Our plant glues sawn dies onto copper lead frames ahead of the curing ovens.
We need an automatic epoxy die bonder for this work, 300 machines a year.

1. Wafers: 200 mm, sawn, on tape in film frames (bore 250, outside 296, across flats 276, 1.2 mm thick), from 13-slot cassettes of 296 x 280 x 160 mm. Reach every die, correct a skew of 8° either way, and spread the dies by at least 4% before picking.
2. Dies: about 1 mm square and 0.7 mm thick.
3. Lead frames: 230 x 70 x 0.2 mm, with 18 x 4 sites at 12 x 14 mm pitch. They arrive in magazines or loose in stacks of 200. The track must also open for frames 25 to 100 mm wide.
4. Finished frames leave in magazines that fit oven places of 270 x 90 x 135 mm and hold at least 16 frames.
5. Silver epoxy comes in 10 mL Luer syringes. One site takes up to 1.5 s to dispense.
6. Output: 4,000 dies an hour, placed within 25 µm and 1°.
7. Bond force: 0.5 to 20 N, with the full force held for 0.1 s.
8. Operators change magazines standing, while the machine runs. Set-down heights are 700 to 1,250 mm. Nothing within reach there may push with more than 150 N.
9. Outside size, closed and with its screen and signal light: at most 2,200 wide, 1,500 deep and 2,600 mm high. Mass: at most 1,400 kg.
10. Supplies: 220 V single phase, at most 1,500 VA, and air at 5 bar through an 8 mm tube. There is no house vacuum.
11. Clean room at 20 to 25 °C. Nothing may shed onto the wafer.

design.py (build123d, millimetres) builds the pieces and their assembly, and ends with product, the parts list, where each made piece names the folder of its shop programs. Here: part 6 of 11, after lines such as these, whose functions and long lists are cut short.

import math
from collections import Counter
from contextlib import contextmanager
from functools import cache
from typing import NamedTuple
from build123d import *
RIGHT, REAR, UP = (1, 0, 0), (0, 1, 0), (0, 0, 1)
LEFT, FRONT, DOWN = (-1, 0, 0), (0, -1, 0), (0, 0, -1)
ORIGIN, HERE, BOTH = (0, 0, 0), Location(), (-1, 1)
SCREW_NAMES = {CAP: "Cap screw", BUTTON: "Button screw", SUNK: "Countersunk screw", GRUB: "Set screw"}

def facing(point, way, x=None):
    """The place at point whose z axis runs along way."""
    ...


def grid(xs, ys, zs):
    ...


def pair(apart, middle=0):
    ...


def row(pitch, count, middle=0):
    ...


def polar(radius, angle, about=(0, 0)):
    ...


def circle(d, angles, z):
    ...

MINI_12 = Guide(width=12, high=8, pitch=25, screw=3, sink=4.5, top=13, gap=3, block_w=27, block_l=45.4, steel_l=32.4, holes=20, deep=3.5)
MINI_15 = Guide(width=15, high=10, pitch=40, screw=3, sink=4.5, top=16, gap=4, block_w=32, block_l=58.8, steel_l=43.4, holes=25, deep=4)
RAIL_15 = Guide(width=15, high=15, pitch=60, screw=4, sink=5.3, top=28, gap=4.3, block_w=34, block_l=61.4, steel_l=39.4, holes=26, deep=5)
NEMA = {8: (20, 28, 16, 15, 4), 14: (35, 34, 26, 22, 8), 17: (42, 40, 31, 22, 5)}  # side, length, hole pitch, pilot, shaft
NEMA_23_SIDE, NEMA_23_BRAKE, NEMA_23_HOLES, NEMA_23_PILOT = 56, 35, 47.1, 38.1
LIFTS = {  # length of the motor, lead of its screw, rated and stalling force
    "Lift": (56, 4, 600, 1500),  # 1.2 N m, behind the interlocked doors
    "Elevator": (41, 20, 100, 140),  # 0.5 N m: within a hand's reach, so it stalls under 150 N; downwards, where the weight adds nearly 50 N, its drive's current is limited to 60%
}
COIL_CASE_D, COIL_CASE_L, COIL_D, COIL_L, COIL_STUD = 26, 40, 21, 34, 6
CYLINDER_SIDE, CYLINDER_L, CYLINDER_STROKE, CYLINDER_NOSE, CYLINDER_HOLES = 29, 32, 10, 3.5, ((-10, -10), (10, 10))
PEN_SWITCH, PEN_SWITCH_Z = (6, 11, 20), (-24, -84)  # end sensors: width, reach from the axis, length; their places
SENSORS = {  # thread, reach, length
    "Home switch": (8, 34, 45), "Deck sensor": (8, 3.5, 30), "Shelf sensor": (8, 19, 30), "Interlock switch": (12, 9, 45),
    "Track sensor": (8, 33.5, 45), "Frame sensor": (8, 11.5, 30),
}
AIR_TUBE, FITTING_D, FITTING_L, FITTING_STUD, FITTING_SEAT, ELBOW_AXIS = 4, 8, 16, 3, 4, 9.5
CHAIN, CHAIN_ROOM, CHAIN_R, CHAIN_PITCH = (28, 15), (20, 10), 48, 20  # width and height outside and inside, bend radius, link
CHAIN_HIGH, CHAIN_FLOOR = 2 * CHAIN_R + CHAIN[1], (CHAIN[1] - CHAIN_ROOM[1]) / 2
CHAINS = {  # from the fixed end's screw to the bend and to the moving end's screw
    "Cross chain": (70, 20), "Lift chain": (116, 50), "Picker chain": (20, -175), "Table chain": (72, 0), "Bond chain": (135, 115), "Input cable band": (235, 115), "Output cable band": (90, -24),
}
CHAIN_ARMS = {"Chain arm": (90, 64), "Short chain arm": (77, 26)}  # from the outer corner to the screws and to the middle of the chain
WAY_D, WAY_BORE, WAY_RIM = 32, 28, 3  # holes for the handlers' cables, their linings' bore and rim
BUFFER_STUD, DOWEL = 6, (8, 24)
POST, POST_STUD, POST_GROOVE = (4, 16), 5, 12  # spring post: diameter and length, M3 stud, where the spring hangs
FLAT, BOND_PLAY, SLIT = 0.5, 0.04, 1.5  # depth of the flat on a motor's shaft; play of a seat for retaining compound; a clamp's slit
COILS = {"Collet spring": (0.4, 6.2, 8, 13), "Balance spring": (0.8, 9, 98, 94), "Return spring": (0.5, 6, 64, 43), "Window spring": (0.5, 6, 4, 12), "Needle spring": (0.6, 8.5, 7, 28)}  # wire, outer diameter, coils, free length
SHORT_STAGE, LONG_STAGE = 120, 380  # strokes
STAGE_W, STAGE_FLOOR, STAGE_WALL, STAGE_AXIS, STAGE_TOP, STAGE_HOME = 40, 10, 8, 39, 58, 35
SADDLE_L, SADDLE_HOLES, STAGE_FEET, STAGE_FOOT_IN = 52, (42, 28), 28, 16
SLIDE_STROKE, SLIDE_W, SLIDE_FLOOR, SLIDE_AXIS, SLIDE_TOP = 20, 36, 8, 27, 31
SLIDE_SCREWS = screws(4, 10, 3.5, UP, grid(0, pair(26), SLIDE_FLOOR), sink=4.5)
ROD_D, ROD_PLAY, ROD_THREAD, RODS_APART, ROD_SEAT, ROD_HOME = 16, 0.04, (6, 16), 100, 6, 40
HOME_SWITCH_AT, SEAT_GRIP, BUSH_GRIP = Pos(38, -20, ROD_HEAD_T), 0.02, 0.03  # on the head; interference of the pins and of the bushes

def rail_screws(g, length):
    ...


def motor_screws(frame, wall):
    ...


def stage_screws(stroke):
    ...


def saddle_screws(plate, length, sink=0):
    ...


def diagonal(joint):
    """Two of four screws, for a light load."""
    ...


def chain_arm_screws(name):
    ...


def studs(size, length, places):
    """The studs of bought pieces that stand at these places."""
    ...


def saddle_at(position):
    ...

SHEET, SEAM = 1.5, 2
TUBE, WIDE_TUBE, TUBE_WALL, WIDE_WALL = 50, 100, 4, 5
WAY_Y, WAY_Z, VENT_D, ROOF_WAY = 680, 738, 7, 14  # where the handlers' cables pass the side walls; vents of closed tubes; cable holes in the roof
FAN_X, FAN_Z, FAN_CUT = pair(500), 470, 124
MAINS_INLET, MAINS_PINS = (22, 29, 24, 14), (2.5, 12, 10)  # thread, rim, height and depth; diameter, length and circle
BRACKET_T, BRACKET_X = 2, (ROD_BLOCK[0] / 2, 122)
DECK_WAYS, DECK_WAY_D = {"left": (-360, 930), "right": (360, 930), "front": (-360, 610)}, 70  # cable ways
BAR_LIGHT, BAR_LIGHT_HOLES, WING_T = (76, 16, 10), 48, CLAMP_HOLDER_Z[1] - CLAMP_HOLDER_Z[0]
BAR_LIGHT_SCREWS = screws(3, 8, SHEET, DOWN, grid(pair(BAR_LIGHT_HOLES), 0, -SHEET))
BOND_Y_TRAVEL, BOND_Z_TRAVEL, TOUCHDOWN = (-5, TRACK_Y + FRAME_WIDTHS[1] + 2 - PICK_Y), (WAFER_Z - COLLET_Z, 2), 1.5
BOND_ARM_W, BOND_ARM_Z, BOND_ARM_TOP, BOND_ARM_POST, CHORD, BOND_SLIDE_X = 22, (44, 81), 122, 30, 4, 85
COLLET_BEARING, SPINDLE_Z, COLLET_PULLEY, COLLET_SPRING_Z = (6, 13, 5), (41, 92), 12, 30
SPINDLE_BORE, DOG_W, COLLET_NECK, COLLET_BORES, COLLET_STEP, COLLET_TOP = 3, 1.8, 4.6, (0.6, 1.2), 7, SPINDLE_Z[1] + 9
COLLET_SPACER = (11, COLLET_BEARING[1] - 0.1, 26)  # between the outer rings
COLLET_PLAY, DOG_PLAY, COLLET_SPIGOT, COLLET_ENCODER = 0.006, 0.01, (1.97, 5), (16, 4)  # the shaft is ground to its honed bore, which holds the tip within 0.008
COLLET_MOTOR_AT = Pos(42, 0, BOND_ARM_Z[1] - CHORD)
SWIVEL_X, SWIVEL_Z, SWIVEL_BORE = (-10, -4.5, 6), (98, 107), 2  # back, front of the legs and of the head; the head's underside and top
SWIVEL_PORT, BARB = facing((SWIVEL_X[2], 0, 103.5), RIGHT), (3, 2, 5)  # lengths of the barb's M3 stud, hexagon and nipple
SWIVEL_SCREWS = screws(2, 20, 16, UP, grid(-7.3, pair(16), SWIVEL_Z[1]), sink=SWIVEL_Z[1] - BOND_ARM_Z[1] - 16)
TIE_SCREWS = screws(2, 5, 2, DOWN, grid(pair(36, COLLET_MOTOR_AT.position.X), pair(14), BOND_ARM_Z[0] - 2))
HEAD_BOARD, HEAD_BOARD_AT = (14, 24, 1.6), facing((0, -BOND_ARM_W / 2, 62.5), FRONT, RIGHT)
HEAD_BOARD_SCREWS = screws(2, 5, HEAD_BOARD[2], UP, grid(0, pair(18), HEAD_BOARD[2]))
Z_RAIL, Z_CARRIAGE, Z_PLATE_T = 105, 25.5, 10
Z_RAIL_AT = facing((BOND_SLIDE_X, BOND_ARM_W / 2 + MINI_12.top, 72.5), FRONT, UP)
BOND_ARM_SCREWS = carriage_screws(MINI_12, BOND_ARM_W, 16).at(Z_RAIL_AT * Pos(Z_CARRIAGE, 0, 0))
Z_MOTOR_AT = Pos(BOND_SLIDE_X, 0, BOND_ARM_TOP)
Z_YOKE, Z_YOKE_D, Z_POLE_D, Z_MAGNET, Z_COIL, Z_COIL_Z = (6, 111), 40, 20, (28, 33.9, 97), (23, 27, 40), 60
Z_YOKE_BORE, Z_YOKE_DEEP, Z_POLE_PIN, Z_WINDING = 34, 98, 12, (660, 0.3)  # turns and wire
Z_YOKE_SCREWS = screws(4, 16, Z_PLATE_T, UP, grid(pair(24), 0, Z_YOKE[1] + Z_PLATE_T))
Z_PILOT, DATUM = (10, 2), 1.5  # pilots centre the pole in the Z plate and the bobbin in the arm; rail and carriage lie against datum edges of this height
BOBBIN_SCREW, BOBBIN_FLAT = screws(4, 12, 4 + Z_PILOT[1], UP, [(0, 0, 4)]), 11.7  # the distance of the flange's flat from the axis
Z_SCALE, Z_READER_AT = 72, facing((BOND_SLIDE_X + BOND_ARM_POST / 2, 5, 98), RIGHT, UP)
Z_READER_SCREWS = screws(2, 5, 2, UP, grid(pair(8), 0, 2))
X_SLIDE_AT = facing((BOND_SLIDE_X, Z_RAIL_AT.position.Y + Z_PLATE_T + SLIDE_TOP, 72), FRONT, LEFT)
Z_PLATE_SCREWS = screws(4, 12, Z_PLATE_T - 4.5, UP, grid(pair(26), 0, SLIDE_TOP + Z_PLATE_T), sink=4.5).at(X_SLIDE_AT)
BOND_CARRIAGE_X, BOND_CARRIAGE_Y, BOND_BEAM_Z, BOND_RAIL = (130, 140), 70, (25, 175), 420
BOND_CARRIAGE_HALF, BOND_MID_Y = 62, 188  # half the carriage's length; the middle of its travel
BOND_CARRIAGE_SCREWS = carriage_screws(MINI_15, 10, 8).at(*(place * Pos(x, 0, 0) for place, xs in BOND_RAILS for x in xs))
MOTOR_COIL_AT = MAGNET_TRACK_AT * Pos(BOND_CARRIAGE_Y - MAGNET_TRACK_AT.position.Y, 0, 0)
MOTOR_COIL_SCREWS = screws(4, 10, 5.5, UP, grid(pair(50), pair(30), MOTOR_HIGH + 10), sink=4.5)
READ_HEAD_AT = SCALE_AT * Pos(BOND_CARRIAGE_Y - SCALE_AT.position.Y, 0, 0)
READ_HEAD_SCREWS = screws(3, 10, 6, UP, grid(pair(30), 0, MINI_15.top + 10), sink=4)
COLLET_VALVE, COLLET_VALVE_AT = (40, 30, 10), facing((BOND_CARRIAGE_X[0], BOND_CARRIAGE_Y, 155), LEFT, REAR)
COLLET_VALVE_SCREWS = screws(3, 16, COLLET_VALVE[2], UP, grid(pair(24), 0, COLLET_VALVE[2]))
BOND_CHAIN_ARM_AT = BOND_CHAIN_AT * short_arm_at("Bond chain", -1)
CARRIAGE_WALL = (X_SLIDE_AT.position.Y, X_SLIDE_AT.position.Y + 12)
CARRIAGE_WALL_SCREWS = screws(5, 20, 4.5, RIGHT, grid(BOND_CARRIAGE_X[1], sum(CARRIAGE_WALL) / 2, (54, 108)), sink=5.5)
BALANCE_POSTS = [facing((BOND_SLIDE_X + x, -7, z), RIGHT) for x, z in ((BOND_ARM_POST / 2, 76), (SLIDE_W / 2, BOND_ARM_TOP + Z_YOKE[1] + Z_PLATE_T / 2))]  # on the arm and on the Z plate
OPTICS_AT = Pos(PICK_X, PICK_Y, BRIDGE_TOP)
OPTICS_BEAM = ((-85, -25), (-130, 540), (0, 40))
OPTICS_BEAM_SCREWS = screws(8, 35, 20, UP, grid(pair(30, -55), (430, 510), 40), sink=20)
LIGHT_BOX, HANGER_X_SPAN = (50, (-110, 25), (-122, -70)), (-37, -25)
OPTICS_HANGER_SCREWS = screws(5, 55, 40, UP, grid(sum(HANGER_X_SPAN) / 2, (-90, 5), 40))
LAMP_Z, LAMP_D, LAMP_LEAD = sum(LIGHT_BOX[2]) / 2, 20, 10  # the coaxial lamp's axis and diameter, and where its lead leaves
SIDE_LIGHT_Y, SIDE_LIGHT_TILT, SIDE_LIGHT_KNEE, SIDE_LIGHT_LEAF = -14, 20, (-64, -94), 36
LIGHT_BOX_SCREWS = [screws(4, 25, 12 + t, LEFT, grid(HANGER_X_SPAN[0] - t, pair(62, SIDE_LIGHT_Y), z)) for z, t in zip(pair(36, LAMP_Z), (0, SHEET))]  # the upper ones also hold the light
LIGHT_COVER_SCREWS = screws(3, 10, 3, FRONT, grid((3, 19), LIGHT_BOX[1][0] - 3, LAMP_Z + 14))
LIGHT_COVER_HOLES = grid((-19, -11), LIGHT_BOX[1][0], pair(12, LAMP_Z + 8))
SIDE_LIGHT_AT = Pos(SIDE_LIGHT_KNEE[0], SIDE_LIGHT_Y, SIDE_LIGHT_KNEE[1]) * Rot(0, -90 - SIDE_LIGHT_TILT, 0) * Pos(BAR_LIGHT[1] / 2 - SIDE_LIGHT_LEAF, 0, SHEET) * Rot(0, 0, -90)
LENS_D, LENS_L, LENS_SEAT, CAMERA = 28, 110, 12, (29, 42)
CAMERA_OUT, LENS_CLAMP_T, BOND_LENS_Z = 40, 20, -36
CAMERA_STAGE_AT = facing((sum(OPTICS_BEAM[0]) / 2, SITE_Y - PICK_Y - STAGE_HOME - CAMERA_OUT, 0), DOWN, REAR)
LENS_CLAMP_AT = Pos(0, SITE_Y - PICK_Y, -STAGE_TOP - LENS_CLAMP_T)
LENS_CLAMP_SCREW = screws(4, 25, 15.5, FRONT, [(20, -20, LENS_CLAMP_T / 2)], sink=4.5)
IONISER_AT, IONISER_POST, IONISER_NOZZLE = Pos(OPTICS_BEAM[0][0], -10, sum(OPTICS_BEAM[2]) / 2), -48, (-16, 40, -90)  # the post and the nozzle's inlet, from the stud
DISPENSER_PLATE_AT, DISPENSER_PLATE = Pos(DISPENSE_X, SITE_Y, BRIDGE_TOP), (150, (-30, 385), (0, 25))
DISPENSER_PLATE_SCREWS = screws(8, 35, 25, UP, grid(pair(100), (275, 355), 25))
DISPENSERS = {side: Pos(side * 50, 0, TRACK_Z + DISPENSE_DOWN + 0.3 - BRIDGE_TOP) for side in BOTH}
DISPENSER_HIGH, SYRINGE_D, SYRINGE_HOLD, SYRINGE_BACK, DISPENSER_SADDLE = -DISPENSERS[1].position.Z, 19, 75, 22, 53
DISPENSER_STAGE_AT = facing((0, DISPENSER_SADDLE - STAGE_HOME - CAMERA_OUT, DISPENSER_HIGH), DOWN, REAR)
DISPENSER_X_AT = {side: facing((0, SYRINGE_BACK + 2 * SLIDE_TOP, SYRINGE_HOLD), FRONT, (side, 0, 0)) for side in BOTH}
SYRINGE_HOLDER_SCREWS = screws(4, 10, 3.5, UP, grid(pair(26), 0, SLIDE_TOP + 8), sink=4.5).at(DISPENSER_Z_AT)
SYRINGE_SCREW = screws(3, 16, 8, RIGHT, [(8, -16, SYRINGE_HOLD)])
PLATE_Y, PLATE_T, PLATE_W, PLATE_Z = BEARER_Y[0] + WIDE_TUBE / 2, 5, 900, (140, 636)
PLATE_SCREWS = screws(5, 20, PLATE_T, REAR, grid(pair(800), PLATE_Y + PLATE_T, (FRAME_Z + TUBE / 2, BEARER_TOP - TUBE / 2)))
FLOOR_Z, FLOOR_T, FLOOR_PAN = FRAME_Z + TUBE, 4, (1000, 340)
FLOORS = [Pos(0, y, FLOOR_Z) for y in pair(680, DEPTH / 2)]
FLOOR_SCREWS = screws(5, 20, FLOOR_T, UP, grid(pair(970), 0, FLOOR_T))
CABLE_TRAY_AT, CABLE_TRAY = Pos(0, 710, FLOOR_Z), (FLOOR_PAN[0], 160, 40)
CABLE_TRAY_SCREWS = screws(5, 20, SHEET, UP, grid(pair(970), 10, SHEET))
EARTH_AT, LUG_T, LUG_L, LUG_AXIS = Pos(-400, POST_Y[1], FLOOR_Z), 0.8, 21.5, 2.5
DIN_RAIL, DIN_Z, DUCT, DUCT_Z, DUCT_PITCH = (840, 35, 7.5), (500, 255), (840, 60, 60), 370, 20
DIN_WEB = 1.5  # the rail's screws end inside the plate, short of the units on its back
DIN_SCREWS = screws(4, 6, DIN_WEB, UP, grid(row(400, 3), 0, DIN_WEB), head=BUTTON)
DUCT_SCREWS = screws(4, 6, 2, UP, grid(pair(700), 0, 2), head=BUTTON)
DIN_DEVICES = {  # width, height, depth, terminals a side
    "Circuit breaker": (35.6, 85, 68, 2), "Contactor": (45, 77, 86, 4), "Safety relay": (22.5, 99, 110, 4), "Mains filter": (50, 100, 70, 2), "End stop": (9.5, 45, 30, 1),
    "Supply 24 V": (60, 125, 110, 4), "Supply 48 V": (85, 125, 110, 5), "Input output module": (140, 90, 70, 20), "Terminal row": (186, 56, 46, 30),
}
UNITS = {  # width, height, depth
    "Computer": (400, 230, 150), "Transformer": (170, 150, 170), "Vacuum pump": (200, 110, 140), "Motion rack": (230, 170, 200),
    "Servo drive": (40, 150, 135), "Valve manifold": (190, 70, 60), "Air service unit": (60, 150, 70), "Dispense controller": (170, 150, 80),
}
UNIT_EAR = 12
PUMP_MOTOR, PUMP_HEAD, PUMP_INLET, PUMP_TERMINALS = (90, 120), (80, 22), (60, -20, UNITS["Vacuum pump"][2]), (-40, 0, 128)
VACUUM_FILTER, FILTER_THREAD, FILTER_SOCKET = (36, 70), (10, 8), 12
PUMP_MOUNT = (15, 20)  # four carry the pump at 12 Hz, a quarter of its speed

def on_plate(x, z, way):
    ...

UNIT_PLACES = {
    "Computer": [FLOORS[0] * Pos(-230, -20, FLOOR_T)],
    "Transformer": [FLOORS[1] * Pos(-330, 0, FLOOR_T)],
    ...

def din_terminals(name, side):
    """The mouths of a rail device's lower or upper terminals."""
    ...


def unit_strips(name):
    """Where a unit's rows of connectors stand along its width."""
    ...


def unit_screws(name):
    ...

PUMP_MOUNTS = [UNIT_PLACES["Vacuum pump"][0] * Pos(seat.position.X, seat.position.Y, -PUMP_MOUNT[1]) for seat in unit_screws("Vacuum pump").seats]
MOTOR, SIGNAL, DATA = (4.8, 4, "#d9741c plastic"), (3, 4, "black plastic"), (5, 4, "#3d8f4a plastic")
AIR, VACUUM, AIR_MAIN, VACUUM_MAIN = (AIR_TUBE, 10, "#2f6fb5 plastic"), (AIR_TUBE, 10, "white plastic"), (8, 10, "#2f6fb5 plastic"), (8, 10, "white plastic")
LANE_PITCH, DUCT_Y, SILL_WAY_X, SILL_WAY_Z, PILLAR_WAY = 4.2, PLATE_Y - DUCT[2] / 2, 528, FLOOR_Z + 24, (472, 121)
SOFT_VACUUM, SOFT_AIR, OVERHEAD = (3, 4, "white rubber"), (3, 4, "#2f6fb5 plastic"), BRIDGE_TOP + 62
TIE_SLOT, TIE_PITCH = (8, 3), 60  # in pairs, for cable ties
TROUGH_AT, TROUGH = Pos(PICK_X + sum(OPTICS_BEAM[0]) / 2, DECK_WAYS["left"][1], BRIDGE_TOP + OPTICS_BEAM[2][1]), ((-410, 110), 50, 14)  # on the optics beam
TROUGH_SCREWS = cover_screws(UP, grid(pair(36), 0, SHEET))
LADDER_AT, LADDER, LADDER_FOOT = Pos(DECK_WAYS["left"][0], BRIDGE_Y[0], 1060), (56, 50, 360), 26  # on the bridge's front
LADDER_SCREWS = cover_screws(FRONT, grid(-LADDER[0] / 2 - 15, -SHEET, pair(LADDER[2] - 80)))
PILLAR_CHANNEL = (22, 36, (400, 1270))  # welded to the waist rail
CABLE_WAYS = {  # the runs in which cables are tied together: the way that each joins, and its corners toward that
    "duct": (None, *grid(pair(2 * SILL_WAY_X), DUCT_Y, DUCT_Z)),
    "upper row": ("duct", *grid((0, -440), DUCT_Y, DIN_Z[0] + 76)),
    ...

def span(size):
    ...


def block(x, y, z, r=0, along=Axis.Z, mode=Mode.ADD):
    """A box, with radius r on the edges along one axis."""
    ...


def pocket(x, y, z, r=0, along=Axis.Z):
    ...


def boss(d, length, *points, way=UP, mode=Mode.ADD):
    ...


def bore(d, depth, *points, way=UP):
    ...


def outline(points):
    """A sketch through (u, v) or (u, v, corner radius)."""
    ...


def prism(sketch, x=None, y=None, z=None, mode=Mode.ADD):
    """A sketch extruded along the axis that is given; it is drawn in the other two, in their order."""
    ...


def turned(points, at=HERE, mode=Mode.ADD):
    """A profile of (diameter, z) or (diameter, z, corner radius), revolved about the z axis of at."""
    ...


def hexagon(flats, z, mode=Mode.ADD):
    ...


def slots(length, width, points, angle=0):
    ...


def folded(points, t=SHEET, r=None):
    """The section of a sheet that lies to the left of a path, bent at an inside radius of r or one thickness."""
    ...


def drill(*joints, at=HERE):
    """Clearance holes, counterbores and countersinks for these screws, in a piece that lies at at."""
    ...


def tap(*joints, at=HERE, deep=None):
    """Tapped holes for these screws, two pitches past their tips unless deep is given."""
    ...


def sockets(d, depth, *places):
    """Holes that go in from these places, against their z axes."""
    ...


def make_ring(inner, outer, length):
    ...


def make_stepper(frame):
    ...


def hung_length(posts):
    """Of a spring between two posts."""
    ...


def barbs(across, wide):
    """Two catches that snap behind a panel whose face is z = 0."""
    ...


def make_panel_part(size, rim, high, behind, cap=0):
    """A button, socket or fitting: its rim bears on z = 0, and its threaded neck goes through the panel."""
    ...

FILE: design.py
def make_read_head():
    with BuildPart() as head:
        block(38, 10, (1, MINI_15.top), 1)
        tap(READ_HEAD_SCREWS)
    return head.part


def make_bond_carriage():
    """Its tab draws the drag chain; its ends meet the shock absorbers."""
    y, top = BOND_CARRIAGE_Y, BOND_CHAIN_ARM_AT.position.Z - CHAIN_ARMS["Short chain arm"][0] + 8
    half = [(BOND_CARRIAGE_HALF, BOND_BEAM_Z[0] + 2, 4), (BOND_CARRIAGE_HALF, 92, 6), (34, 128, 20), (18, BOND_BEAM_Z[1] + 6, 20), (18, top, 4)]
    with BuildPart() as carriage:
        prism(outline([(y + u, *rest) for u, *rest in half] + [(y - u, *rest) for u, *rest in half[::-1]]), x=BOND_CARRIAGE_X)
        drill(BOND_CARRIAGE_SCREWS, MOTOR_COIL_SCREWS.at(MOTOR_COIL_AT), READ_HEAD_SCREWS.at(READ_HEAD_AT), CARRIAGE_WALL_SCREWS)
        tap(chain_arm_screws("Short chain arm").at(BOND_CHAIN_ARM_AT), COLLET_VALVE_SCREWS.at(COLLET_VALVE_AT), deep=10)
    return carriage.part


def make_carriage_wall():
    """Stands off the carriage and carries the x slide."""
    with BuildPart() as wall:
        prism(outline([(BOND_CARRIAGE_X[0], 45), (BOND_CARRIAGE_X[0], 125), (62, 94, 4), (62, 50, 4)]), y=CARRIAGE_WALL)
        tap(SLIDE_SCREWS.at(X_SLIDE_AT), deep=12)
        tap(CARRIAGE_WALL_SCREWS)
    return wall.part


def make_z_plate():
    face, foot, shelf = Z_RAIL_AT.position.Y, Z_RAIL_AT.position.Z - Z_RAIL / 2, BOND_ARM_TOP + Z_YOKE[1]
    back, top = face + Z_PLATE_T, shelf + Z_PLATE_T
    with BuildPart() as plate:
        prism(outline([(face, foot), (back, foot), (back, top), (-14, top), (-14, shelf), (face, shelf)]), x=pair(SLIDE_W, BOND_SLIDE_X))
        block(pair(2.5, BOND_SLIDE_X + MINI_12.width / 2 + 1.25), (face - DATUM, face), (foot, foot + Z_RAIL))
        bore(Z_PILOT[0], Z_PLATE_T, (BOND_SLIDE_X, 0, shelf))
        drill(Z_PLATE_SCREWS, Z_YOKE_SCREWS.at(Z_MOTOR_AT))
        tap(rail_screws(MINI_12, Z_RAIL).at(Z_RAIL_AT), deep=Z_PLATE_T)
        tap(studs(3, POST_STUD, BALANCE_POSTS[1:]))
    return plate.part


def make_bond_arm():
    (foot, top), (left, right) = BOND_ARM_Z, pair(BOND_ARM_POST, BOND_SLIDE_X)
    _, seat, wide = COLLET_BEARING
    with BuildPart() as arm:
        prism(outline([(-10, foot), (right - 15, foot), (right, foot + 25), (right, BOND_ARM_TOP), (left, BOND_ARM_TOP), (left, top, 4.5), (-10, top)]), y=BOND_ARM_W)
        pocket((14, left - 2), BOND_ARM_W, (foot + CHORD, top - CHORD), 4.5, Axis.Y)
        block((BOND_SLIDE_X + MINI_12.block_w / 2, right), (0, BOND_ARM_W / 2 + DATUM), (top, BOND_ARM_TOP))
        sockets(*Z_PILOT, Z_MOTOR_AT)
        bore(COLLET_SPACER[0], top)
        bore(seat + BOND_PLAY / 2, COLLET_SPACER[2] + 2 * wide, (0, 0, foot))
        bore(NEMA[8][3] + 0.5, CHORD, COLLET_MOTOR_AT.position)  # play to tension the belt
        pocket(pair(NEMA[8][0] + 1, COLLET_MOTOR_AT.position.X), BOND_ARM_W, (foot, foot + CHORD))  # the motor goes in here
        drill(BOND_ARM_SCREWS, motor_screws(8, CHORD).at(COLLET_MOTOR_AT))
        tap(HEAD_BOARD_SCREWS.at(HEAD_BOARD_AT), BOBBIN_SCREW.at(Z_MOTOR_AT), TIE_SCREWS, SWIVEL_SCREWS, Z_READER_SCREWS.at(Z_READER_AT), studs(3, POST_STUD, BALANCE_POSTS[:1]))
    return arm.part


def make_arm_tie():
    """Closes the arm's lower chord under the motor."""
    with BuildPart() as tie:
        block(pair(52, COLLET_MOTOR_AT.position.X), BOND_ARM_W, (-2, 0), 2)
        drill(TIE_SCREWS, at=Pos(0, 0, BOND_ARM_Z[0]))
    return tie.part


def make_collet_motor():
    with BuildPart() as case:
        add(make_stepper(8))
        boss(*COLLET_ENCODER, (0, 0, -NEMA[8][1]), way=DOWN)
    return case.part


def make_collet_spindle():
    (foot, top), d = SPINDLE_Z, COLLET_BEARING[0] - BOND_PLAY / 2
    with BuildPart() as spindle:
        turned([(SPINDLE_BORE, foot), (8, foot), (8, BOND_ARM_Z[0]), (d, BOND_ARM_Z[0]), (d, top), (SPINDLE_BORE, top)])
        pocket((0, 4), DOG_W, (top - 3, top))  # drives the collar's dog
        pocket((-d, FLAT - COLLET_BEARING[0] / 2), d, (BOND_ARM_Z[1] + 2, top))  # for the pulley
    return spindle.part


def make_collet_shaft():
    """Slides in the spindle; vacuum comes down its bore."""
    neck, seat, top, d = SPINDLE_Z[0] - TOUCHDOWN, COLLET_SPRING_Z, COLLET_TOP, SPINDLE_BORE - COLLET_PLAY
    (mouth, wide), step, (spigot, length) = COLLET_BORES, COLLET_STEP, COLLET_SPIGOT
    with BuildPart() as shaft:
        turned([
            (mouth, 2), (1.6, 2), (1.6, 5), (3, 5), (3, 12), (5, 14), (5, seat - 2), (8, seat - 2), (8, seat), (COLLET_NECK, seat), (COLLET_NECK, neck),
            (d, neck), (d, top - length), (spigot, top - length), (spigot, top), (wide, top), (wide, step), (mouth, step),
        ])
    return shaft.part


def make_collet_collar():
    with BuildPart() as collar:
        add(make_ring(3, 8, 4))
        block((1.6, 2.9), DOG_W - DOG_PLAY, (-2.6, 0))
    return collar.part


def make_collet_tip():
    with BuildPart() as tip:
        turned([(0.2, 0), (0.6, 0), (3, 2.5), (3, 5), (1.5, 5), (1.5, 2), (0.2, 2)])
    return tip.part


def make_vacuum_swivel():
    """Stands on the arm, over the pulley. The collet shaft's spigot turns and slides in its bore with a sealing gap of 0.015, so the hose neither twists nor loads it."""
    (back, legs, front), (under, top), foot = SWIVEL_X, SWIVEL_Z, BOND_ARM_Z[1]
    with BuildPart() as swivel:
        prism(outline([(back, foot), (legs, foot), (legs, under), (front, under), (front, top), (back, top)]), y=BOND_ARM_W)
        bore(COLLET_PULLEY + 4.5, under)
        bore(SWIVEL_BORE, top - 2.5)  # H7
        bore(SWIVEL_BORE - 0.2, top - 1.5)
        sockets(COLLET_BORES[1], front, SWIVEL_PORT)
        sockets(3, BARB[0] + 1, SWIVEL_PORT)  # M3
        drill(SWIVEL_SCREWS)
    return swivel.part


def make_barb():
    stud, nut, nipple = BARB
    with BuildPart() as barb:
        turned([(0, -stud), (3, -stud), (3, nut), (2, nut), (2, nut + 2), (2.5, nut + 2), (1.8, nut + nipple), (0, nut + nipple)])
        hexagon(4.5, (0, nut))
        bore(COLLET_BORES[1], sum(BARB), (0, 0, -stud))
    return barb.part


def make_head_board():
    """Joins the collet motor to its cable, and senses the arm's temperature."""
    with BuildPart() as board:
        block(*HEAD_BOARD[:2], (0, HEAD_BOARD[2]), 1)
        drill(HEAD_BOARD_SCREWS)
    return board.part


def make_z_yoke():
    (foot, top), floor = Z_YOKE, Z_YOKE[0] + Z_YOKE_DEEP
    with BuildPart() as yoke:
        turned([(Z_POLE_PIN, floor), (Z_YOKE_BORE, floor), (Z_YOKE_BORE, foot), (Z_YOKE_D, foot), (Z_YOKE_D, top), (Z_POLE_PIN, top)])
        tap(Z_YOKE_SCREWS, deep=top - floor)
    return yoke.part


def make_z_pole():
    (foot, top), floor, pin = Z_YOKE, Z_YOKE[0] + Z_YOKE_DEEP, Z_POLE_PIN + 2 * SEAT_GRIP
    with BuildPart() as pole:
        turned([(0, foot + 5), (Z_POLE_D, foot + 5), (Z_POLE_D, floor), (pin, floor), (pin, top - 1.5), (pin - 0.6, top - 0.5), (0, top - 0.5)])
        boss(Z_PILOT[0] - ROD_PLAY, Z_PILOT[1] + 0.5, (0, 0, top - 0.5))
    return pole.part


def make_z_bobbin():
    inner, outer, long = Z_COIL
    start, end = Z_COIL_Z, Z_COIL_Z + long
    with BuildPart() as bobbin:
        turned([(0, 0), (inner, 0), (inner, start - 1.5), (outer, start - 1.5), (outer, start), (inner - 0.06, start), (inner - 0.06, end + 1.5), (Z_POLE_D + 0.8, end + 1.5), (Z_POLE_D + 0.8, 4), (0, 4)])
        boss(Z_PILOT[0] - ROD_PLAY, Z_PILOT[1], way=DOWN)
        pocket(outer, (-outer, -BOBBIN_FLAT), (0, start))  # for the leads
        drill(BOBBIN_SCREW)
    return bobbin.part


# ---- Optics


def make_optics_beam():
    with BuildPart() as beam:
        block(*OPTICS_BEAM)
        drill(OPTICS_BEAM_SCREWS, OPTICS_HANGER_SCREWS)
        tap(stage_screws(SHORT_STAGE).at(CAMERA_STAGE_AT))
        bore(5, 12, IONISER_AT.position, way=RIGHT)  # M5
        tap(TROUGH_SCREWS.at(TROUGH_AT), at=OPTICS_AT)
    return beam.part


def make_optics_hanger():
    with BuildPart() as hanger:
        block(HANGER_X_SPAN, LIGHT_BOX[1], (LIGHT_BOX[2][0], 0))
        drill(*LIGHT_BOX_SCREWS)
        tap(OPTICS_HANGER_SCREWS)
    return hanger.part


def make_light_box():
    """Holds the wafer camera's lens, and the lamp and beam splitter of its coaxial light."""
    _, (front, rear), (foot, top) = LIGHT_BOX
    with BuildPart() as box:
        block(*LIGHT_BOX, 3, Axis.Y)
        bore(LENS_D, LENS_SEAT, (0, 0, top), way=DOWN)
        bore(LENS_D - 4, top - foot, (0, 0, foot))
        bore(LAMP_D, -front, (0, front, LAMP_Z), way=REAR)
        bore(4.5, top - LAMP_Z, (0, front + LAMP_LEAD, LAMP_Z))  # for the lamp's lead
        bore(4, rear, (0, 0, top - LENS_SEAT / 2), way=REAR)  # M4 set screw
        tap(*LIGHT_BOX_SCREWS, LIGHT_COVER_SCREWS)
    return box.part


def make_light_cover():
    wide, (front, _), z = LIGHT_BOX
    with BuildPart() as cover:
        block(wide, (front - 3, front), z, 3, Axis.Y)
        bore(3, 3, *LIGHT_COVER_HOLES, way=FRONT)  # M3, for a setting fixture
        drill(LIGHT_COVER_SCREWS)
    return cover.part


def make_beam_splitter():
    """A half mirror at 45 degrees in a sleeve, which has a window toward the lamp."""
    d = LENS_D - 4.1
    with BuildPart() as splitter:
        Box(d, 2 * d, 1, rotation=(-45, 0, 0))
        Cylinder(d / 2 - 0.5, LENS_D, mode=Mode.INTERSECT)
        turned([(d - 2, -LENS_D / 2), (d, -LENS_D / 2), (d, LENS_D / 2), (d - 2, LENS_D / 2)])
        pocket(14, (-d / 2, -8), 14)
    return splitter.part


def make_side_light_bracket():
    """Aims a bar light at the die over the needle."""
    knee, foot = SIDE_LIGHT_KNEE, HANGER_X_SPAN[0]
    with BuildPart() as bracket:
        prism(folded([polar(SIDE_LIGHT_LEAF, SIDE_LIGHT_TILT - 90, knee), knee, (foot, knee[1]), (foot, LIGHT_BOX[2][1])]), y=pair(BAR_LIGHT[0], SIDE_LIGHT_Y))
        drill(LIGHT_BOX_SCREWS[1], BAR_LIGHT_SCREWS.at(SIDE_LIGHT_AT))
    return bracket.part


@cache
def make_camera(threaded):
    """The lens's front is z = 0. A thread M27 x 0.5 takes the ring light."""
    barrel = LENS_D - ROD_PLAY
    with BuildPart() as camera:
        turned([(0, 3), (22, 3), (22, 0), *([(27, 0), (27, 5), (barrel, 5)] if threaded else [(barrel, 0)]), (barrel, LENS_L), (0, LENS_L)])
        block(CAMERA[0], CAMERA[0], (LENS_L, LENS_L + CAMERA[1]), 2)
    return camera.part


@cache
def make_ring_light():
    with BuildPart() as light:
        turned([(27, 5), (44, 5), (44, -8), (38, -8), (27, -2)])
    return light.part


def make_lens_clamp():
    saddle = LENS_CLAMP_AT.inverse() * CAMERA_STAGE_AT * saddle_at(CAMERA_OUT)
    (left, right), wide = pair(STAGE_W, saddle.position.X), SADDLE_L / 2 + 1
    half = [(26, 20, 2), (right + 12, 20, 10), (right, wide, 3), (left, wide, 3)]
    with BuildPart() as clamp:
        prism(outline(half + [(x, -y, r) for x, y, r in half[::-1]]), z=(0, LENS_CLAMP_T))
        bore(LENS_D, LENS_CLAMP_T)
        pocket((0, 26), SLIT, (0, LENS_CLAMP_T))
        drill(diagonal(saddle_screws(LENS_CLAMP_T, 25)).at(saddle), LENS_CLAMP_SCREW)
        tap(LENS_CLAMP_SCREW)
    return clamp.part

def make_ioniser():
    """Air nozzle on its stand of four rods in cross clamps. The first rod ends in the stud, along x."""
    rod, off, post, (x, y, z) = 5, 6, IONISER_POST, IONISER_NOZZLE
    level = z - 20
    with BuildPart() as ioniser:
        boss(rod, 22 - post, (10, 0, 0), way=LEFT)
        boss(rod, 44 - level, (post, -off, 12), way=DOWN)
        boss(rod, 12 - post, (post - 16, 0, level), way=RIGHT)
        boss(rod, y + 16, (x, -20, level + off), way=REAR)
        for high in (0, level):
            block(pair(12, post), pair(16, -off / 2), pair(16, high), 1)
        block(pair(18, x), 10, pair(16, level + off / 2), 1)
        block(pair(12, x), pair(14, y), pair(10, level + off), 1)
        for place in (*grid(post, -8 - off / 2, (0, level)), (x + 6, -5, level)):  # the clamps' screws
            turned([(0, 0), (5.5, 0), (5.5, 3, 0.4), (2.5, 3), (2.5, 1), (0, 1)], facing(place, FRONT))
        turned([(0, 0), (6, 0), (6, -34), (10, -36), (10, -58), (4, -58), (4, -52), (0, -52)], Pos(x, y, z))
    return ioniser.part


# ---- Dispensers


def make_dispenser_plate():
    with BuildPart() as plate:
        block(*DISPENSER_PLATE, 6)
        bore(LENS_D, DISPENSER_PLATE[2][1])
        bore(4, 30, (0, 0, DISPENSER_PLATE[2][1] / 2), way=FRONT)  # M4 set screw
        drill(DISPENSER_PLATE_SCREWS)
        tap(stage_screws(SHORT_STAGE).at(DISPENSER_STAGE_AT).at(*DISPENSERS.values()))
    return plate.part


@cache
def make_dispenser_angle():
    face, top, nose = DISPENSER_X_AT[1].position.Y, DISPENSER_HIGH - STAGE_TOP, DISPENSER_SADDLE - SADDLE_L / 2 - 1
    with BuildPart() as angle:
        prism(outline([(face, SYRINGE_HOLD - 23), (face + 10, SYRINGE_HOLD - 23), (face + 10, top), (nose, top), (nose, top - 10), (face, top - 10, 6.5)]), x=STAGE_W)
        drill(diagonal(saddle_screws(10, 16)).at(DISPENSER_STAGE_AT * saddle_at(CAMERA_OUT)))
        tap(SLIDE_SCREWS.at(DISPENSER_X_AT[1]), deep=10)
    return angle.part


@cache
def make_syringe_holder():
    ring, face, side = pair(14, SYRINGE_HOLD), SYRINGE_BACK - 8, SYRINGE_D / 2 + 3
    half = [(8, -21), (8, -10, 8.5), (side, -5, 6), (side, SYRINGE_BACK)]
    with BuildPart() as holder:
        prism(outline(half + [(-x, *rest) for x, *rest in half[::-1]]), z=ring)
        block(2 * side, (face, SYRINGE_BACK), pair(40, SYRINGE_HOLD))
        bore(SYRINGE_D, 14, (0, 0, ring[0]))
        pocket(SLIT, (-21, 0), ring)
        drill(SYRINGE_HOLDER_SCREWS, SYRINGE_SCREW)
        tap(SYRINGE_SCREW, deep=8)
    return holder.part


@cache
def make_syringe():
    """10 mL, with its Luer nozzle and air adapter."""
    with BuildPart() as syringe:
        turned([(0, 0), (0.7, 0), (0.7, 8), (4, 10), (6, 22), (10, 22), (10, 30), (SYRINGE_D, 36), (SYRINGE_D, 112), (18, 112), (18, 122), (6, 124), (6, 130), (0, 130)])
    return syringe.part


# ---- Services


def make_mounting_plate():
    place = Pos(0, PLATE_Y, 0)
    with BuildPart() as plate:
        block(PLATE_W, (0, PLATE_T), PLATE_Z, 5, Axis.Y)
        drill(PLATE_SCREWS, at=place)
        tap(DIN_SCREWS.at(*(on_plate(0, z, FRONT) for z in DIN_Z)), DUCT_SCREWS.at(on_plate(0, DUCT_Z, FRONT)), at=place)
        tap(*(unit_screws(name).at(*places) for name, places in UNIT_PLACES.items()), at=place)
    return plate.part


@cache
def make_floor_pan():
    wide, deep = FLOOR_PAN
    with BuildPart() as pan:
        prism(folded([(-deep / 2, 25), (-deep / 2, 0), (deep / 2, 0), (deep / 2, 25)], FLOOR_T), x=wide)
        drill(FLOOR_SCREWS)
        for floor in FLOORS:
            tap(*(unit_screws(name).at(*places) for name, places in UNIT_PLACES.items()), studs(4, BUFFER_STUD, PUMP_MOUNTS), at=floor)
    return pan.part


def make_cable_tray():
    length, wide, high = CABLE_TRAY
    with BuildPart() as tray:
        prism(folded([(-wide / 2, high), (-wide / 2, 0), (wide / 2, 0), (wide / 2, high)]), x=length)
        prism(slots(20, 5, [(x, y) for x in row(100, 9) for y in (-55, -5, 40, 68)]), z=(0, SHEET), mode=Mode.SUBTRACT)  # for cable ties
        drill(CABLE_TRAY_SCREWS)
    return tray.part


def tie_slots(length, apart, upright=False):
    """Pairs of slots along a cable way."""
    start, end = span(length)
    points = [(u, v) for u in row(TIE_PITCH, int((end - start) // TIE_PITCH), (start + end) / 2) for v in pair(apart)]
    return slots(*TIE_SLOT, [point[::-1] for point in points], 90) if upright else slots(*TIE_SLOT, points)


def make_cable_trough():
    length, wide, high = TROUGH
    with BuildPart() as trough:
        prism(folded([(-wide / 2, high), (-wide / 2, 0), (wide / 2, 0), (wide / 2, high)]), x=length)
        prism(tie_slots(length, 28), z=(0, SHEET), mode=Mode.SUBTRACT)
        drill(TROUGH_SCREWS)
    return trough.part


def make_cable_ladder():
    """Leads the trough's cables down to the deck."""
    wide, out, length = LADDER
    with BuildPart() as ladder:
        prism(folded([(wide / 2, -out), (-wide / 2, -out), (-wide / 2, 0), (-wide / 2 - LADDER_FOOT, 0)]), z=length)
        prism(tie_slots(length, 28, True), y=(-out - SHEET, -out), mode=Mode.SUBTRACT)
        drill(LADDER_SCREWS)
    return ladder.part


def make_pillar_channel():
    """Carries the cables behind a front pillar; its flanges end at x = 0."""
    deep, wide, length = PILLAR_CHANNEL
    with BuildPart() as channel:
        prism(folded([(0, wide / 2), (-deep, wide / 2), (-deep, -wide / 2), (0, -wide / 2)], BRACKET_T), z=length)
        prism(tie_slots(length, 12, True), x=(-deep, BRACKET_T - deep), mode=Mode.SUBTRACT)
    return channel.part


@cache
def make_cable_sleeve():
    """Lines the way through a waist rail; its rim lies on z = 0."""
    with BuildPart() as sleeve:
        turned([(WAY_BORE, -WIDE_TUBE - 3), (WAY_D - 1, -WIDE_TUBE - 3), (WAY_D - 0.1, -WIDE_TUBE), (WAY_D - 0.1, 0), (WAY_D + 2 * WAY_RIM, 0), (WAY_D + 2 * WAY_RIM, 2), (WAY_BORE, 2, 1.5)])
    return sleeve.part


def make_earth_stud():
    with BuildPart() as stud:
        boss(7.5, 1)
        boss(6, 12)
    return stud.part


@cache
def make_ring_terminal():
    """The wire leaves along x."""
    with BuildPart() as terminal:
        boss(12, LUG_T)
        block((0, 13), 4, (0, LUG_T))
        boss(4.9, LUG_L - 11, (11, 0, LUG_AXIS), way=RIGHT)
        bore(6.4, LUG_T)
    return terminal.part


@cache
def make_din_rail():
    """Top-hat rail, EN 60715."""
    length, wide, high = DIN_RAIL
    half = [(13.5, 0), (13.5, high - 1), (wide / 2, high - 1), (wide / 2, high), (12.5, high), (12.5, DIN_WEB)]
    with BuildPart() as rail:
        prism(outline(half + [(-y, z) for y, z in half[::-1]]), x=length)
        drill(DIN_SCREWS)
    return rail.part


@cache
def make_din_device(name):
    (wide, high, deep, _), (_, rail, face) = DIN_DEVICES[name], DIN_RAIL
    with BuildPart() as device:
        block(wide, high, (face - 4, face + 0.7 * deep))
        block(wide, 0.55 * high, (face, face + deep))
        pocket(wide, rail + 0.1, (face - 1.05, face))
        pocket(wide, rail - 1, (face - 4, face))
        bore(3.5, 6, *din_terminals(name, -1), *din_terminals(name, 1), way=DOWN)
    return device.part


def make_duct():
    length, wide, deep = DUCT
    with BuildPart() as duct:
        block(length, wide, (0, deep))
        pocket(length, wide - 4, (2, deep))
        for y in pair(wide):
            pocket(length, pair(1.2, y), (deep - 7, deep - 3))  # grooves for the lid
        prism(slots(2 * deep - 16, 10, [(x, deep) for x in row(DUCT_PITCH, length // DUCT_PITCH - 1)], 90), y=wide, mode=Mode.SUBTRACT)
        drill(DUCT_SCREWS)
    return duct.part


def make_duct_lid():
    length, wide, deep = DUCT
    half = [(wide / 2, deep), (wide / 2, deep - 3), (wide / 2 - 0.5, deep - 3), (wide / 2 + 0.5, deep - 6), (wide / 2 + 1.5, deep - 6), (wide / 2 + 1.5, deep + 1.5)]
    with BuildPart() as lid:
        prism(outline(half + [(-y, z) for y, z in half[::-1]]), x=length)
    return lid.part


@cache
def make_unit(name):
    """A cased unit on two ears, with a row of connectors or ports on its face"""
    wide, high, deep = UNITS[name]
    with BuildPart() as unit:
        block(wide, high + 2 * UNIT_EAR, (0, 2))
        block(wide, high, (0, deep - 8), 3)
        for x in unit_strips(name):
            block(pair(14, x), 0.5 * high, (deep - 8, deep))
        drill(unit_screws(name))
    return unit.part


def make_vacuum_pump():
    """Motor with terminal box, crankcase, and diaphragm head with inlet and silencer, on a foot plate."""
    (wide, deep, high), (d, length), (side, head), (x, y, _) = UNITS["Vacuum pump"], PUMP_MOTOR, PUMP_HEAD, PUMP_INLET
    with BuildPart() as pump:
        block(wide, deep + 2 * UNIT_EAR, (0, 2), 6)
        block(pair(side - 10, x), deep - 10, (0, high - head), 10, Axis.X)
        boss(d, length, (x - side / 2 + 5, 0, d / 2 + 12), way=LEFT)
        block(pair(60, PUMP_TERMINALS[0]), 50, (0, PUMP_TERMINALS[2]), 4)
        block(pair(side, x), side, (high - head, high), 12)
        boss(14, 24, (x, -y, high))
        bore(FILTER_THREAD[0], FILTER_THREAD[1] + 3, PUMP_INLET, way=DOWN)  # M10 x 1
        drill(unit_screws("Vacuum pump"))
    return pump.part


@cache
def make_pump_mount():
    d, high = PUMP_MOUNT
    with BuildPart() as mount:
        turned([(0, -BUFFER_STUD), (4, -BUFFER_STUD), (4, 0), (d, 0), (d, 4), (d / 2, high / 2, 4), (d, high - 4), (d, high), (4, high), (4, high - 6), (0, high - 6)])
    return mount.part


def make_vacuum_filter():
    """Keeps chips of silicon and epoxy out of the pump."""
    (d, high), (stud, length), hose = VACUUM_FILTER, FILTER_THREAD, VACUUM_MAIN[0]
    with BuildPart() as bowl:
        turned([(0, -length), (stud, -length), (stud, 6), (d, 6, 5), (d, high - FILTER_SOCKET, 5), (2 * hose, high - FILTER_SOCKET), (2 * hose, high), (0, high)])
        hexagon(17, (0, 6))
        bore(hose, FILTER_SOCKET, (0, 0, high), way=DOWN)
    return bowl.part


@cache
def make_fan():
    with BuildPart() as fan:
        block(148, 148, (0, 8), 5)
        block(FAN_CUT - 0.1, FAN_CUT - 0.1, (-58, 0), 4)
        barbs(FAN_CUT, 30)
        bore(116, 58, way=DOWN)
        prism(slots(124, 7, [(0, y) for y in row(13, 9)]), z=(0, 8), mode=Mode.SUBTRACT)
        boss(50, 40, way=DOWN)
    return fan.part


def make_inlet(size, rim, high, behind, passage):
    with BuildPart() as inlet:
        add(make_panel_part(size, rim, high, behind))
        bore(passage, high + behind, (0, 0, -behind))
    return inlet.part


def make_mains_inlet():
    d, length, pitch_circle = MAINS_PINS
    well = length + 4
    with BuildPart() as inlet:
        add(make_panel_part(*MAINS_INLET, cap=-well))
        boss(d, length, *circle(pitch_circle, (60, 180, 300), MAINS_INLET[2] - well))
    return inlet.part


def make_main_switch():
    with BuildPart() as switch:
        add(make_panel_part(22, 48, 14, 46))
        block(64, 64, (0, 4), 5)
        block(12, 52, (14, 32), 4)
    return switch.part


# ==================== Places, joints and order of assembly

PLACES, BODIES, FASTENERS = {}, {"frame": []}, {}
JOINS, JOINTS, STOPS, LOOPS, COUPLES, DRIVES, SPRINGS, CABLES = ([] for _ in range(8))
STEPS = [[]]  # the order of assembly, and on top of it the groups that are being built aside
TAKEN = Counter()  # lanes of the cable ways, and terminals, that are in use


class Site(NamedTuple):
    """Where pieces are being fitted: a module's place, and the body that carries them."""

    place: Location = HERE
    body: str = "frame"

    def at(self, place):
        return Site(self.place * place, self.body)

    def on(self, other):
        return Site(self.place, other.body)

    def point(self, point):
        return [round(v, 4) for v in (self.place * Pos(*point)).position]

    def way(self, way):
        return [round(v, 6) for v in (self.place * Pos(*way)).position - self.place.position]

    def lay(self, piece, *places):
        """Copies of a piece, without a step of their own. Gives their names."""
        laid = PLACES.setdefault(piece, [])
        names = [f"{piece}-{len(laid) + k + 1}" for k in range(len(places) or 1)]
        laid += [self.place * place for place in places or [HERE]]
        BODIES.setdefault(self.body, []).extend(names)
        return names

    def step(self, names, way=UP, **more):
        STEPS[-1].append({"put": names, **({} if more.keys() & {"path", "in_place"} else {"from": self.way(way), "travel": 120}), **more})
        return names

    def put(self, piece, *places, way=UP, **more):
        return self.step(self.lay(piece, *places), way, **more)

    def screw(self, *joints, **more):
        names = []
        for s in joints:
            piece, ways = f"{SCREW_NAMES[s.head]} M{s.size}x{s.length}", {}
            FASTENERS[piece] = {"bought": f"{s.head} M{s.size}x{s.length}"}
            for seat in s.seats:
                ways.setdefault(tuple(round(v, 6) for v in Plane(seat).z_dir), []).append(seat)
            for way, seats in ways.items():
                names += self.put(piece, *seats, way=way, **(more if "path" in more else {"travel": s.length + s.sink + 1, **more}))
        return names

    @contextmanager
    def group(self, name, way=UP, **more):
        STEPS.append([])
        yield
        steps = STEPS.pop()
        STEPS[-1].append({"group": name, "steps": steps})
        self.step(["@" + name], way, **more)

    def tail(self, point=ORIGIN, way=UP, out=20):
        """The start of a cable that leaves a terminal at point."""
        return Tail(self, ()).to(point, Vector(point) + Vector(way) * out)

    def joint(self, kind, name, axis, travel, at, **more):
        JOINTS.append({"name": name, "type": kind, "on": self.body, "moves": name, "at": self.point(at), "axis": self.way(axis), **({"range": list(travel)} if travel else {}), **more})
        return Site(self.place, name)

    def slide(self, name, axis, travel, at=ORIGIN, **more):
        return self.joint("slide", name, axis, travel, at, **more)

    def hinge(self, name, axis, travel=None, at=ORIGIN, **more):
        return self.joint("hinge", name, axis, travel, at, **more)

    def spindle(self, slide, axis, at, ratio, screw, nut):
        """The ball screw that turns ratio degrees for each millimetre of a slide. screw and nut: piece and place."""
        rotor = self.hinge(slide.body + " screw", axis, at=at)
        names = rotor.lay(*screw) + slide.lay(*nut)
        COUPLES.append({"follows": rotor.body, "drive": slide.body, "ratio": ratio, "between": names, "unit": True})
        return rotor, names[:1], names[1:]


class Tail(NamedTuple):
    """One end of a cable: its corners (body, point, bend radius or None) from the terminal on, and the cable way that it then joins."""

    site: Site
    corners: tuple
    way: object = None

    def to(self, *points, r=None):
        return self._replace(corners=self.corners + tuple((self.site.body, Vector(self.site.point(point)), r) for point in points))

    def on(self, site):
        return self._replace(site=site)

    def via(self, **legs):
        """Straight on to each of these coordinates in turn."""
        point = dict(zip("xyz", (self.site.place.inverse() * Pos(self.corners[-1][1])).position))
        for axis, value in legs.items():
            point[axis] = value
            self = self.to(point.values())
        return self

    def into(self, *way):
        return self._replace(way=way if way[1:] else way[0])

    def chained(self, chain, name, lane, lead_in=25, inward=0, lead_out=35):
        """Into the moving end of a drag chain, and out of its fixed end."""
        (bend, end), r = CHAINS[name], CHAIN_R - inward
        low, high = pair(2 * r, CHAIN_HIGH / 2)
        tail = self.on(chain.on(self.site)).to((end - lead_in, lane, high)).on(chain)
        return tail.to((bend + r, lane, high), (bend + r, lane, low), r=r).to((-lead_out, lane, low))


def join(kind, these, those):
    """Joins copies in pairs, or several to one."""
    JOINS.extend([a, b, kind] for a, b in zip(these, those * len(these) if len(those) == 1 else those))


def stop(site, at, between):
    STOPS.append({"joint": site.body, "at": at, "between": between})


def after(site, pose):
    """The joints that must make way before this one runs through its range."""
    next(joint for joint in JOINTS if joint["name"] == site.body)["after"] = pose


def take(key):
    TAKEN[key] += 1
    return TAKEN[key] - 1


def lane(way):
    """The corners of the next free lane of a cable way; lanes fill from the middle."""
    shifts = sorted(((i, j, -i - j) for i in range(-5, 6) for j in range(-5, 6)), key=lambda shift: sum(v * v for v in shift))
    shift = Vector(shifts[take(way)]) * LANE_PITCH
    return [Vector(corner) + shift for corner in CABLE_WAYS[way][1:]]


def onward(point, corners):
    """From the nearest place of a lane to its end."""
    feet = [a + (b - a) * min(max((point - a).dot(b - a) / (b - a).length ** 2, 0), 1) for a, b in zip(corners, corners[1:])]
    k = min(range(len(feet)), key=lambda k: (feet[k] - point).length)
    return [feet[k]] + [corner for corner in corners[k + 1:] if corner != feet[k]]


def between(a, b):
    """The corners by which the cable ways lead from one tail to another."""
    def ways(way):
        return [way, *ways(CABLE_WAYS[way][0])] if way else []

    if not a.way:
        return []
    shared = next(way for way in ways(a.way) if way in ways(b.way))
    common, halves = lane(shared), []
    for tail in (a, b):
        points = [tail.corners[-1][1]]
        for way in ways(tail.way)[:ways(tail.way).index(shared)]:
            points += onward(points[-1], lane(way))
        halves.append((points[1:], onward(points[-1], common)))
    (first, there), (last, back) = halves
    while there[1:] and back[1:] and there[-1] == back[-1]:
        del there[-1], back[-1]
    return [("frame", point, None) for point in first + there + back[::-1] + last[::-1]]


def wire(kind, *tails):
    """A cable or hose between each two tails, straight from corner to corner and bent round each."""
    d, bend, finish = kind
    for a, b in zip(tails[::2], tails[1::2]):
        corners = [*a.corners, *between(a, b), *b.corners[::-1]]
        corners = [c for c, last in zip(corners, [None, *corners]) if not last or (c[1] - last[1]).length > 2 * d]
        legs = [q - p for (_, p, _), (_, q, _) in zip(corners, corners[1:])]
        needs = [0, *((r or bend * d) * math.tan(math.radians(u.get_angle(v) / 2)) for (_, _, r), u, v in zip(corners[1:], legs, legs[1:])), 0]
        room = [1, *(leg.length / max(p + q, leg.length) for leg, p, q in zip(legs, needs, needs[1:])), 1]
        through = []
        for k, (body, corner, _) in enumerate(corners):
            for sign, leg in zip(BOTH, (legs[max(k - 1, 0)], legs[min(k, len(legs) - 1)])):
                point = [round(v, 2) for v in corner + leg.normalized() * (sign * needs[k] * min(room[k:k + 2]))]
                if not through or math.dist(point, through[-1][1]) > 1:
                    through.append([body, point, [round(v, 4) for v in leg.normalized()]])
        CABLES.append({"d": d, "finish": finish, "through": through})


def site_of(piece, number=0):
    """The site of a copy, or of the last one that was laid."""
    name = f"{piece}-{number or len(PLACES[piece])}"
    return Site(PLACES[piece][number - 1], next(body for body, names in BODIES.items() if name in names))


def terminal(name, number=1, upper=False):
    """A tail from the next free terminal of a rail device, into the duct or over the upper row."""
    device = site_of(name, number)
    side = 1 if upper or device.place.position.Z < DUCT_Z else -1
    mouths = din_terminals(name, side)
    x, y, z = mouths[take((name, number, side)) % len(mouths)]
    tail, edge = device.tail((x, y, z), out=max(20, DUCT[2] + 8 - z)), DUCT_Z - device.place.position.Z - side * (DUCT[1] / 2 + 15)
    if upper:
        return tail.on(Site()).via(z=CABLE_WAYS["upper row"][1][2]).into("upper row")
    slot = DUCT_PITCH * round((device.place.position.X + x) / DUCT_PITCH) - device.place.position.X
    return tail.via(y=edge).to((slot, edge, DUCT[2] / 2)).into("duct")


def port(name, number=1):
    """A tail from the next free connector of a cased unit."""
    (_, high, deep), strips = UNITS[name], unit_strips(name)
    level, k = divmod(take((name, number)), len(strips))
    return site_of(name, number).tail((strips[k], high * (0.1 * level - 0.2), deep), out=30 + 8 * level).on(Site())


def sensor_tail(name, out=14):
    _, reach, length = SENSORS[name]
    return site_of(name).tail((0, 0, length - reach), out=out)


def switch_tail(out=30):
    """The lead of a compact cylinder's two end sensors."""
    return site_of("Compact cylinder").tail((CYLINDER_SIDE / 2 - 0.5, -9, CYLINDER_L / 2), RIGHT, out)


def pen_switch_tail():
    return site_of("Pen cylinder").tail((0, PEN_SWITCH[1], PEN_SWITCH_Z[1]), REAR, 14)


def motor_tail(kind):
    return site_of(f"{kind} motor").tail((24, 0, LIFTS[kind][0] + NEMA_23_BRAKE - 16), RIGHT)


def stage_tail(size, side=1, number=0):
    return site_of(f"{size} actuator", number).tail((-STAGE_WALL - NEMA[14][1] + 4, side * NEMA[14][0] / 2, STAGE_AXIS), (0, side, 0))


def fit_fittings(site, ports, out):
    """Gives the tails of their hoses."""
    site.put("Air fitting", *ports, way=RIGHT, travel=FITTING_STUD + 1)
    return [site.at(place).tail((0, 0, FITTING_SEAT), out=reach) for place, reach in zip(ports, out)]


def fit_elbow(site, place, out=45):
    """Gives the tail of its hose."""
    site.at(place).put("Air elbow", travel=FITTING_STUD + 1)
    return site.at(place).tail((FITTING_SEAT, 0, ELBOW_AXIS), RIGHT, out).on(Site())


def hang_spring(name, posts, low, high):
    """A tension spring, hooked over a post on each of two bodies."""
    for site, post in zip((low, high), posts):
        site.at(post).put("Spring post", travel=POST_STUD + 1)
    top = high.at(posts[1]).point((0, 0, POST_GROOVE - COILS[name][1] / 2))
    foot = Site(Pos(top) * Pos(0, 0, -POST[0] / 2 - hung_length(posts)), high.body)
    spring = foot.put(name, way=high.at(posts[1]).way(UP), travel=10)
    SPRINGS.append({"copy": spring[0], "from": [low.body, foot.point(ORIGIN)], "to": [high.body, foot.point((0, 0, hung_length(posts)))]})


def coil_tail(way, out=15):
    return site_of("Voice coil case").tail(Vector(way) * COIL_CASE_D / 2 + Vector(0, 0, COIL_CASE_L / 2), way, out)


def light_tail(number):
    return site_of("Bar light", number).tail((BAR_LIGHT[0] / 2, 0, BAR_LIGHT[2] / 2), RIGHT, 14)


def down_the_deck(tail, name):
    return tail.on(Site()).via(y=DECK_WAYS[name][1]).into("deck", name)


def overhead(tail, high=0):
    return tail.on(Site()).via(z=OVERHEAD + high, y=DECK_WAYS["left"][1]).into("optics")


def to_io(tail, number=1):
    wire(SIGNAL, tail, terminal("Input output module", number))


def to_rack(kind, tail, number=3):
    wire(kind, tail, port("Motion rack", number).into("tray" if number == 3 else "rack"))


def to_manifold(kind, tail):
    wire(kind, tail, port("Valve manifold").via(y=WAY_Y).into("tray"))


def drive(site, by, rated, peak, speed, brake=False):
    DRIVES.append({"joint": site.body, "by": by, "rated": rated, "peak": peak, "speed": speed, "brake": brake})


def fit_guide(fixed, moving, g, length, *positions, aside=0):
    """A rail along x with its carriages. aside: how far they are pushed to reach the screws under them."""
    size = {MINI_12: "12", MINI_15: "15", RAIL_15: "15 heavy"}[g]
    rail = fixed.lay(f"Rail {size} x {length}")
    carriages = fixed.on(moving).lay(f"Carriage {size}", *(Pos(x, 0, 0) for x in positions))
    fixed.step(rail + carriages)
    joint, rounds = rail_screws(g, length), {}
    for seat in joint.seats:
        free = (shift for shift in (0, 5, -5, aside, -aside) if all(abs(seat.position.X - x - shift) > g.block_l / 2 + g.screw for x in positions))
        rounds.setdefault(next(free), []).append(seat)
    for shift, seats in rounds.items():
        fixed.screw(joint._replace(seats=seats), **({"aside": {name: fixed.way((shift, 0, 0)) for name in carriages}} if shift else {}))
    return carriages
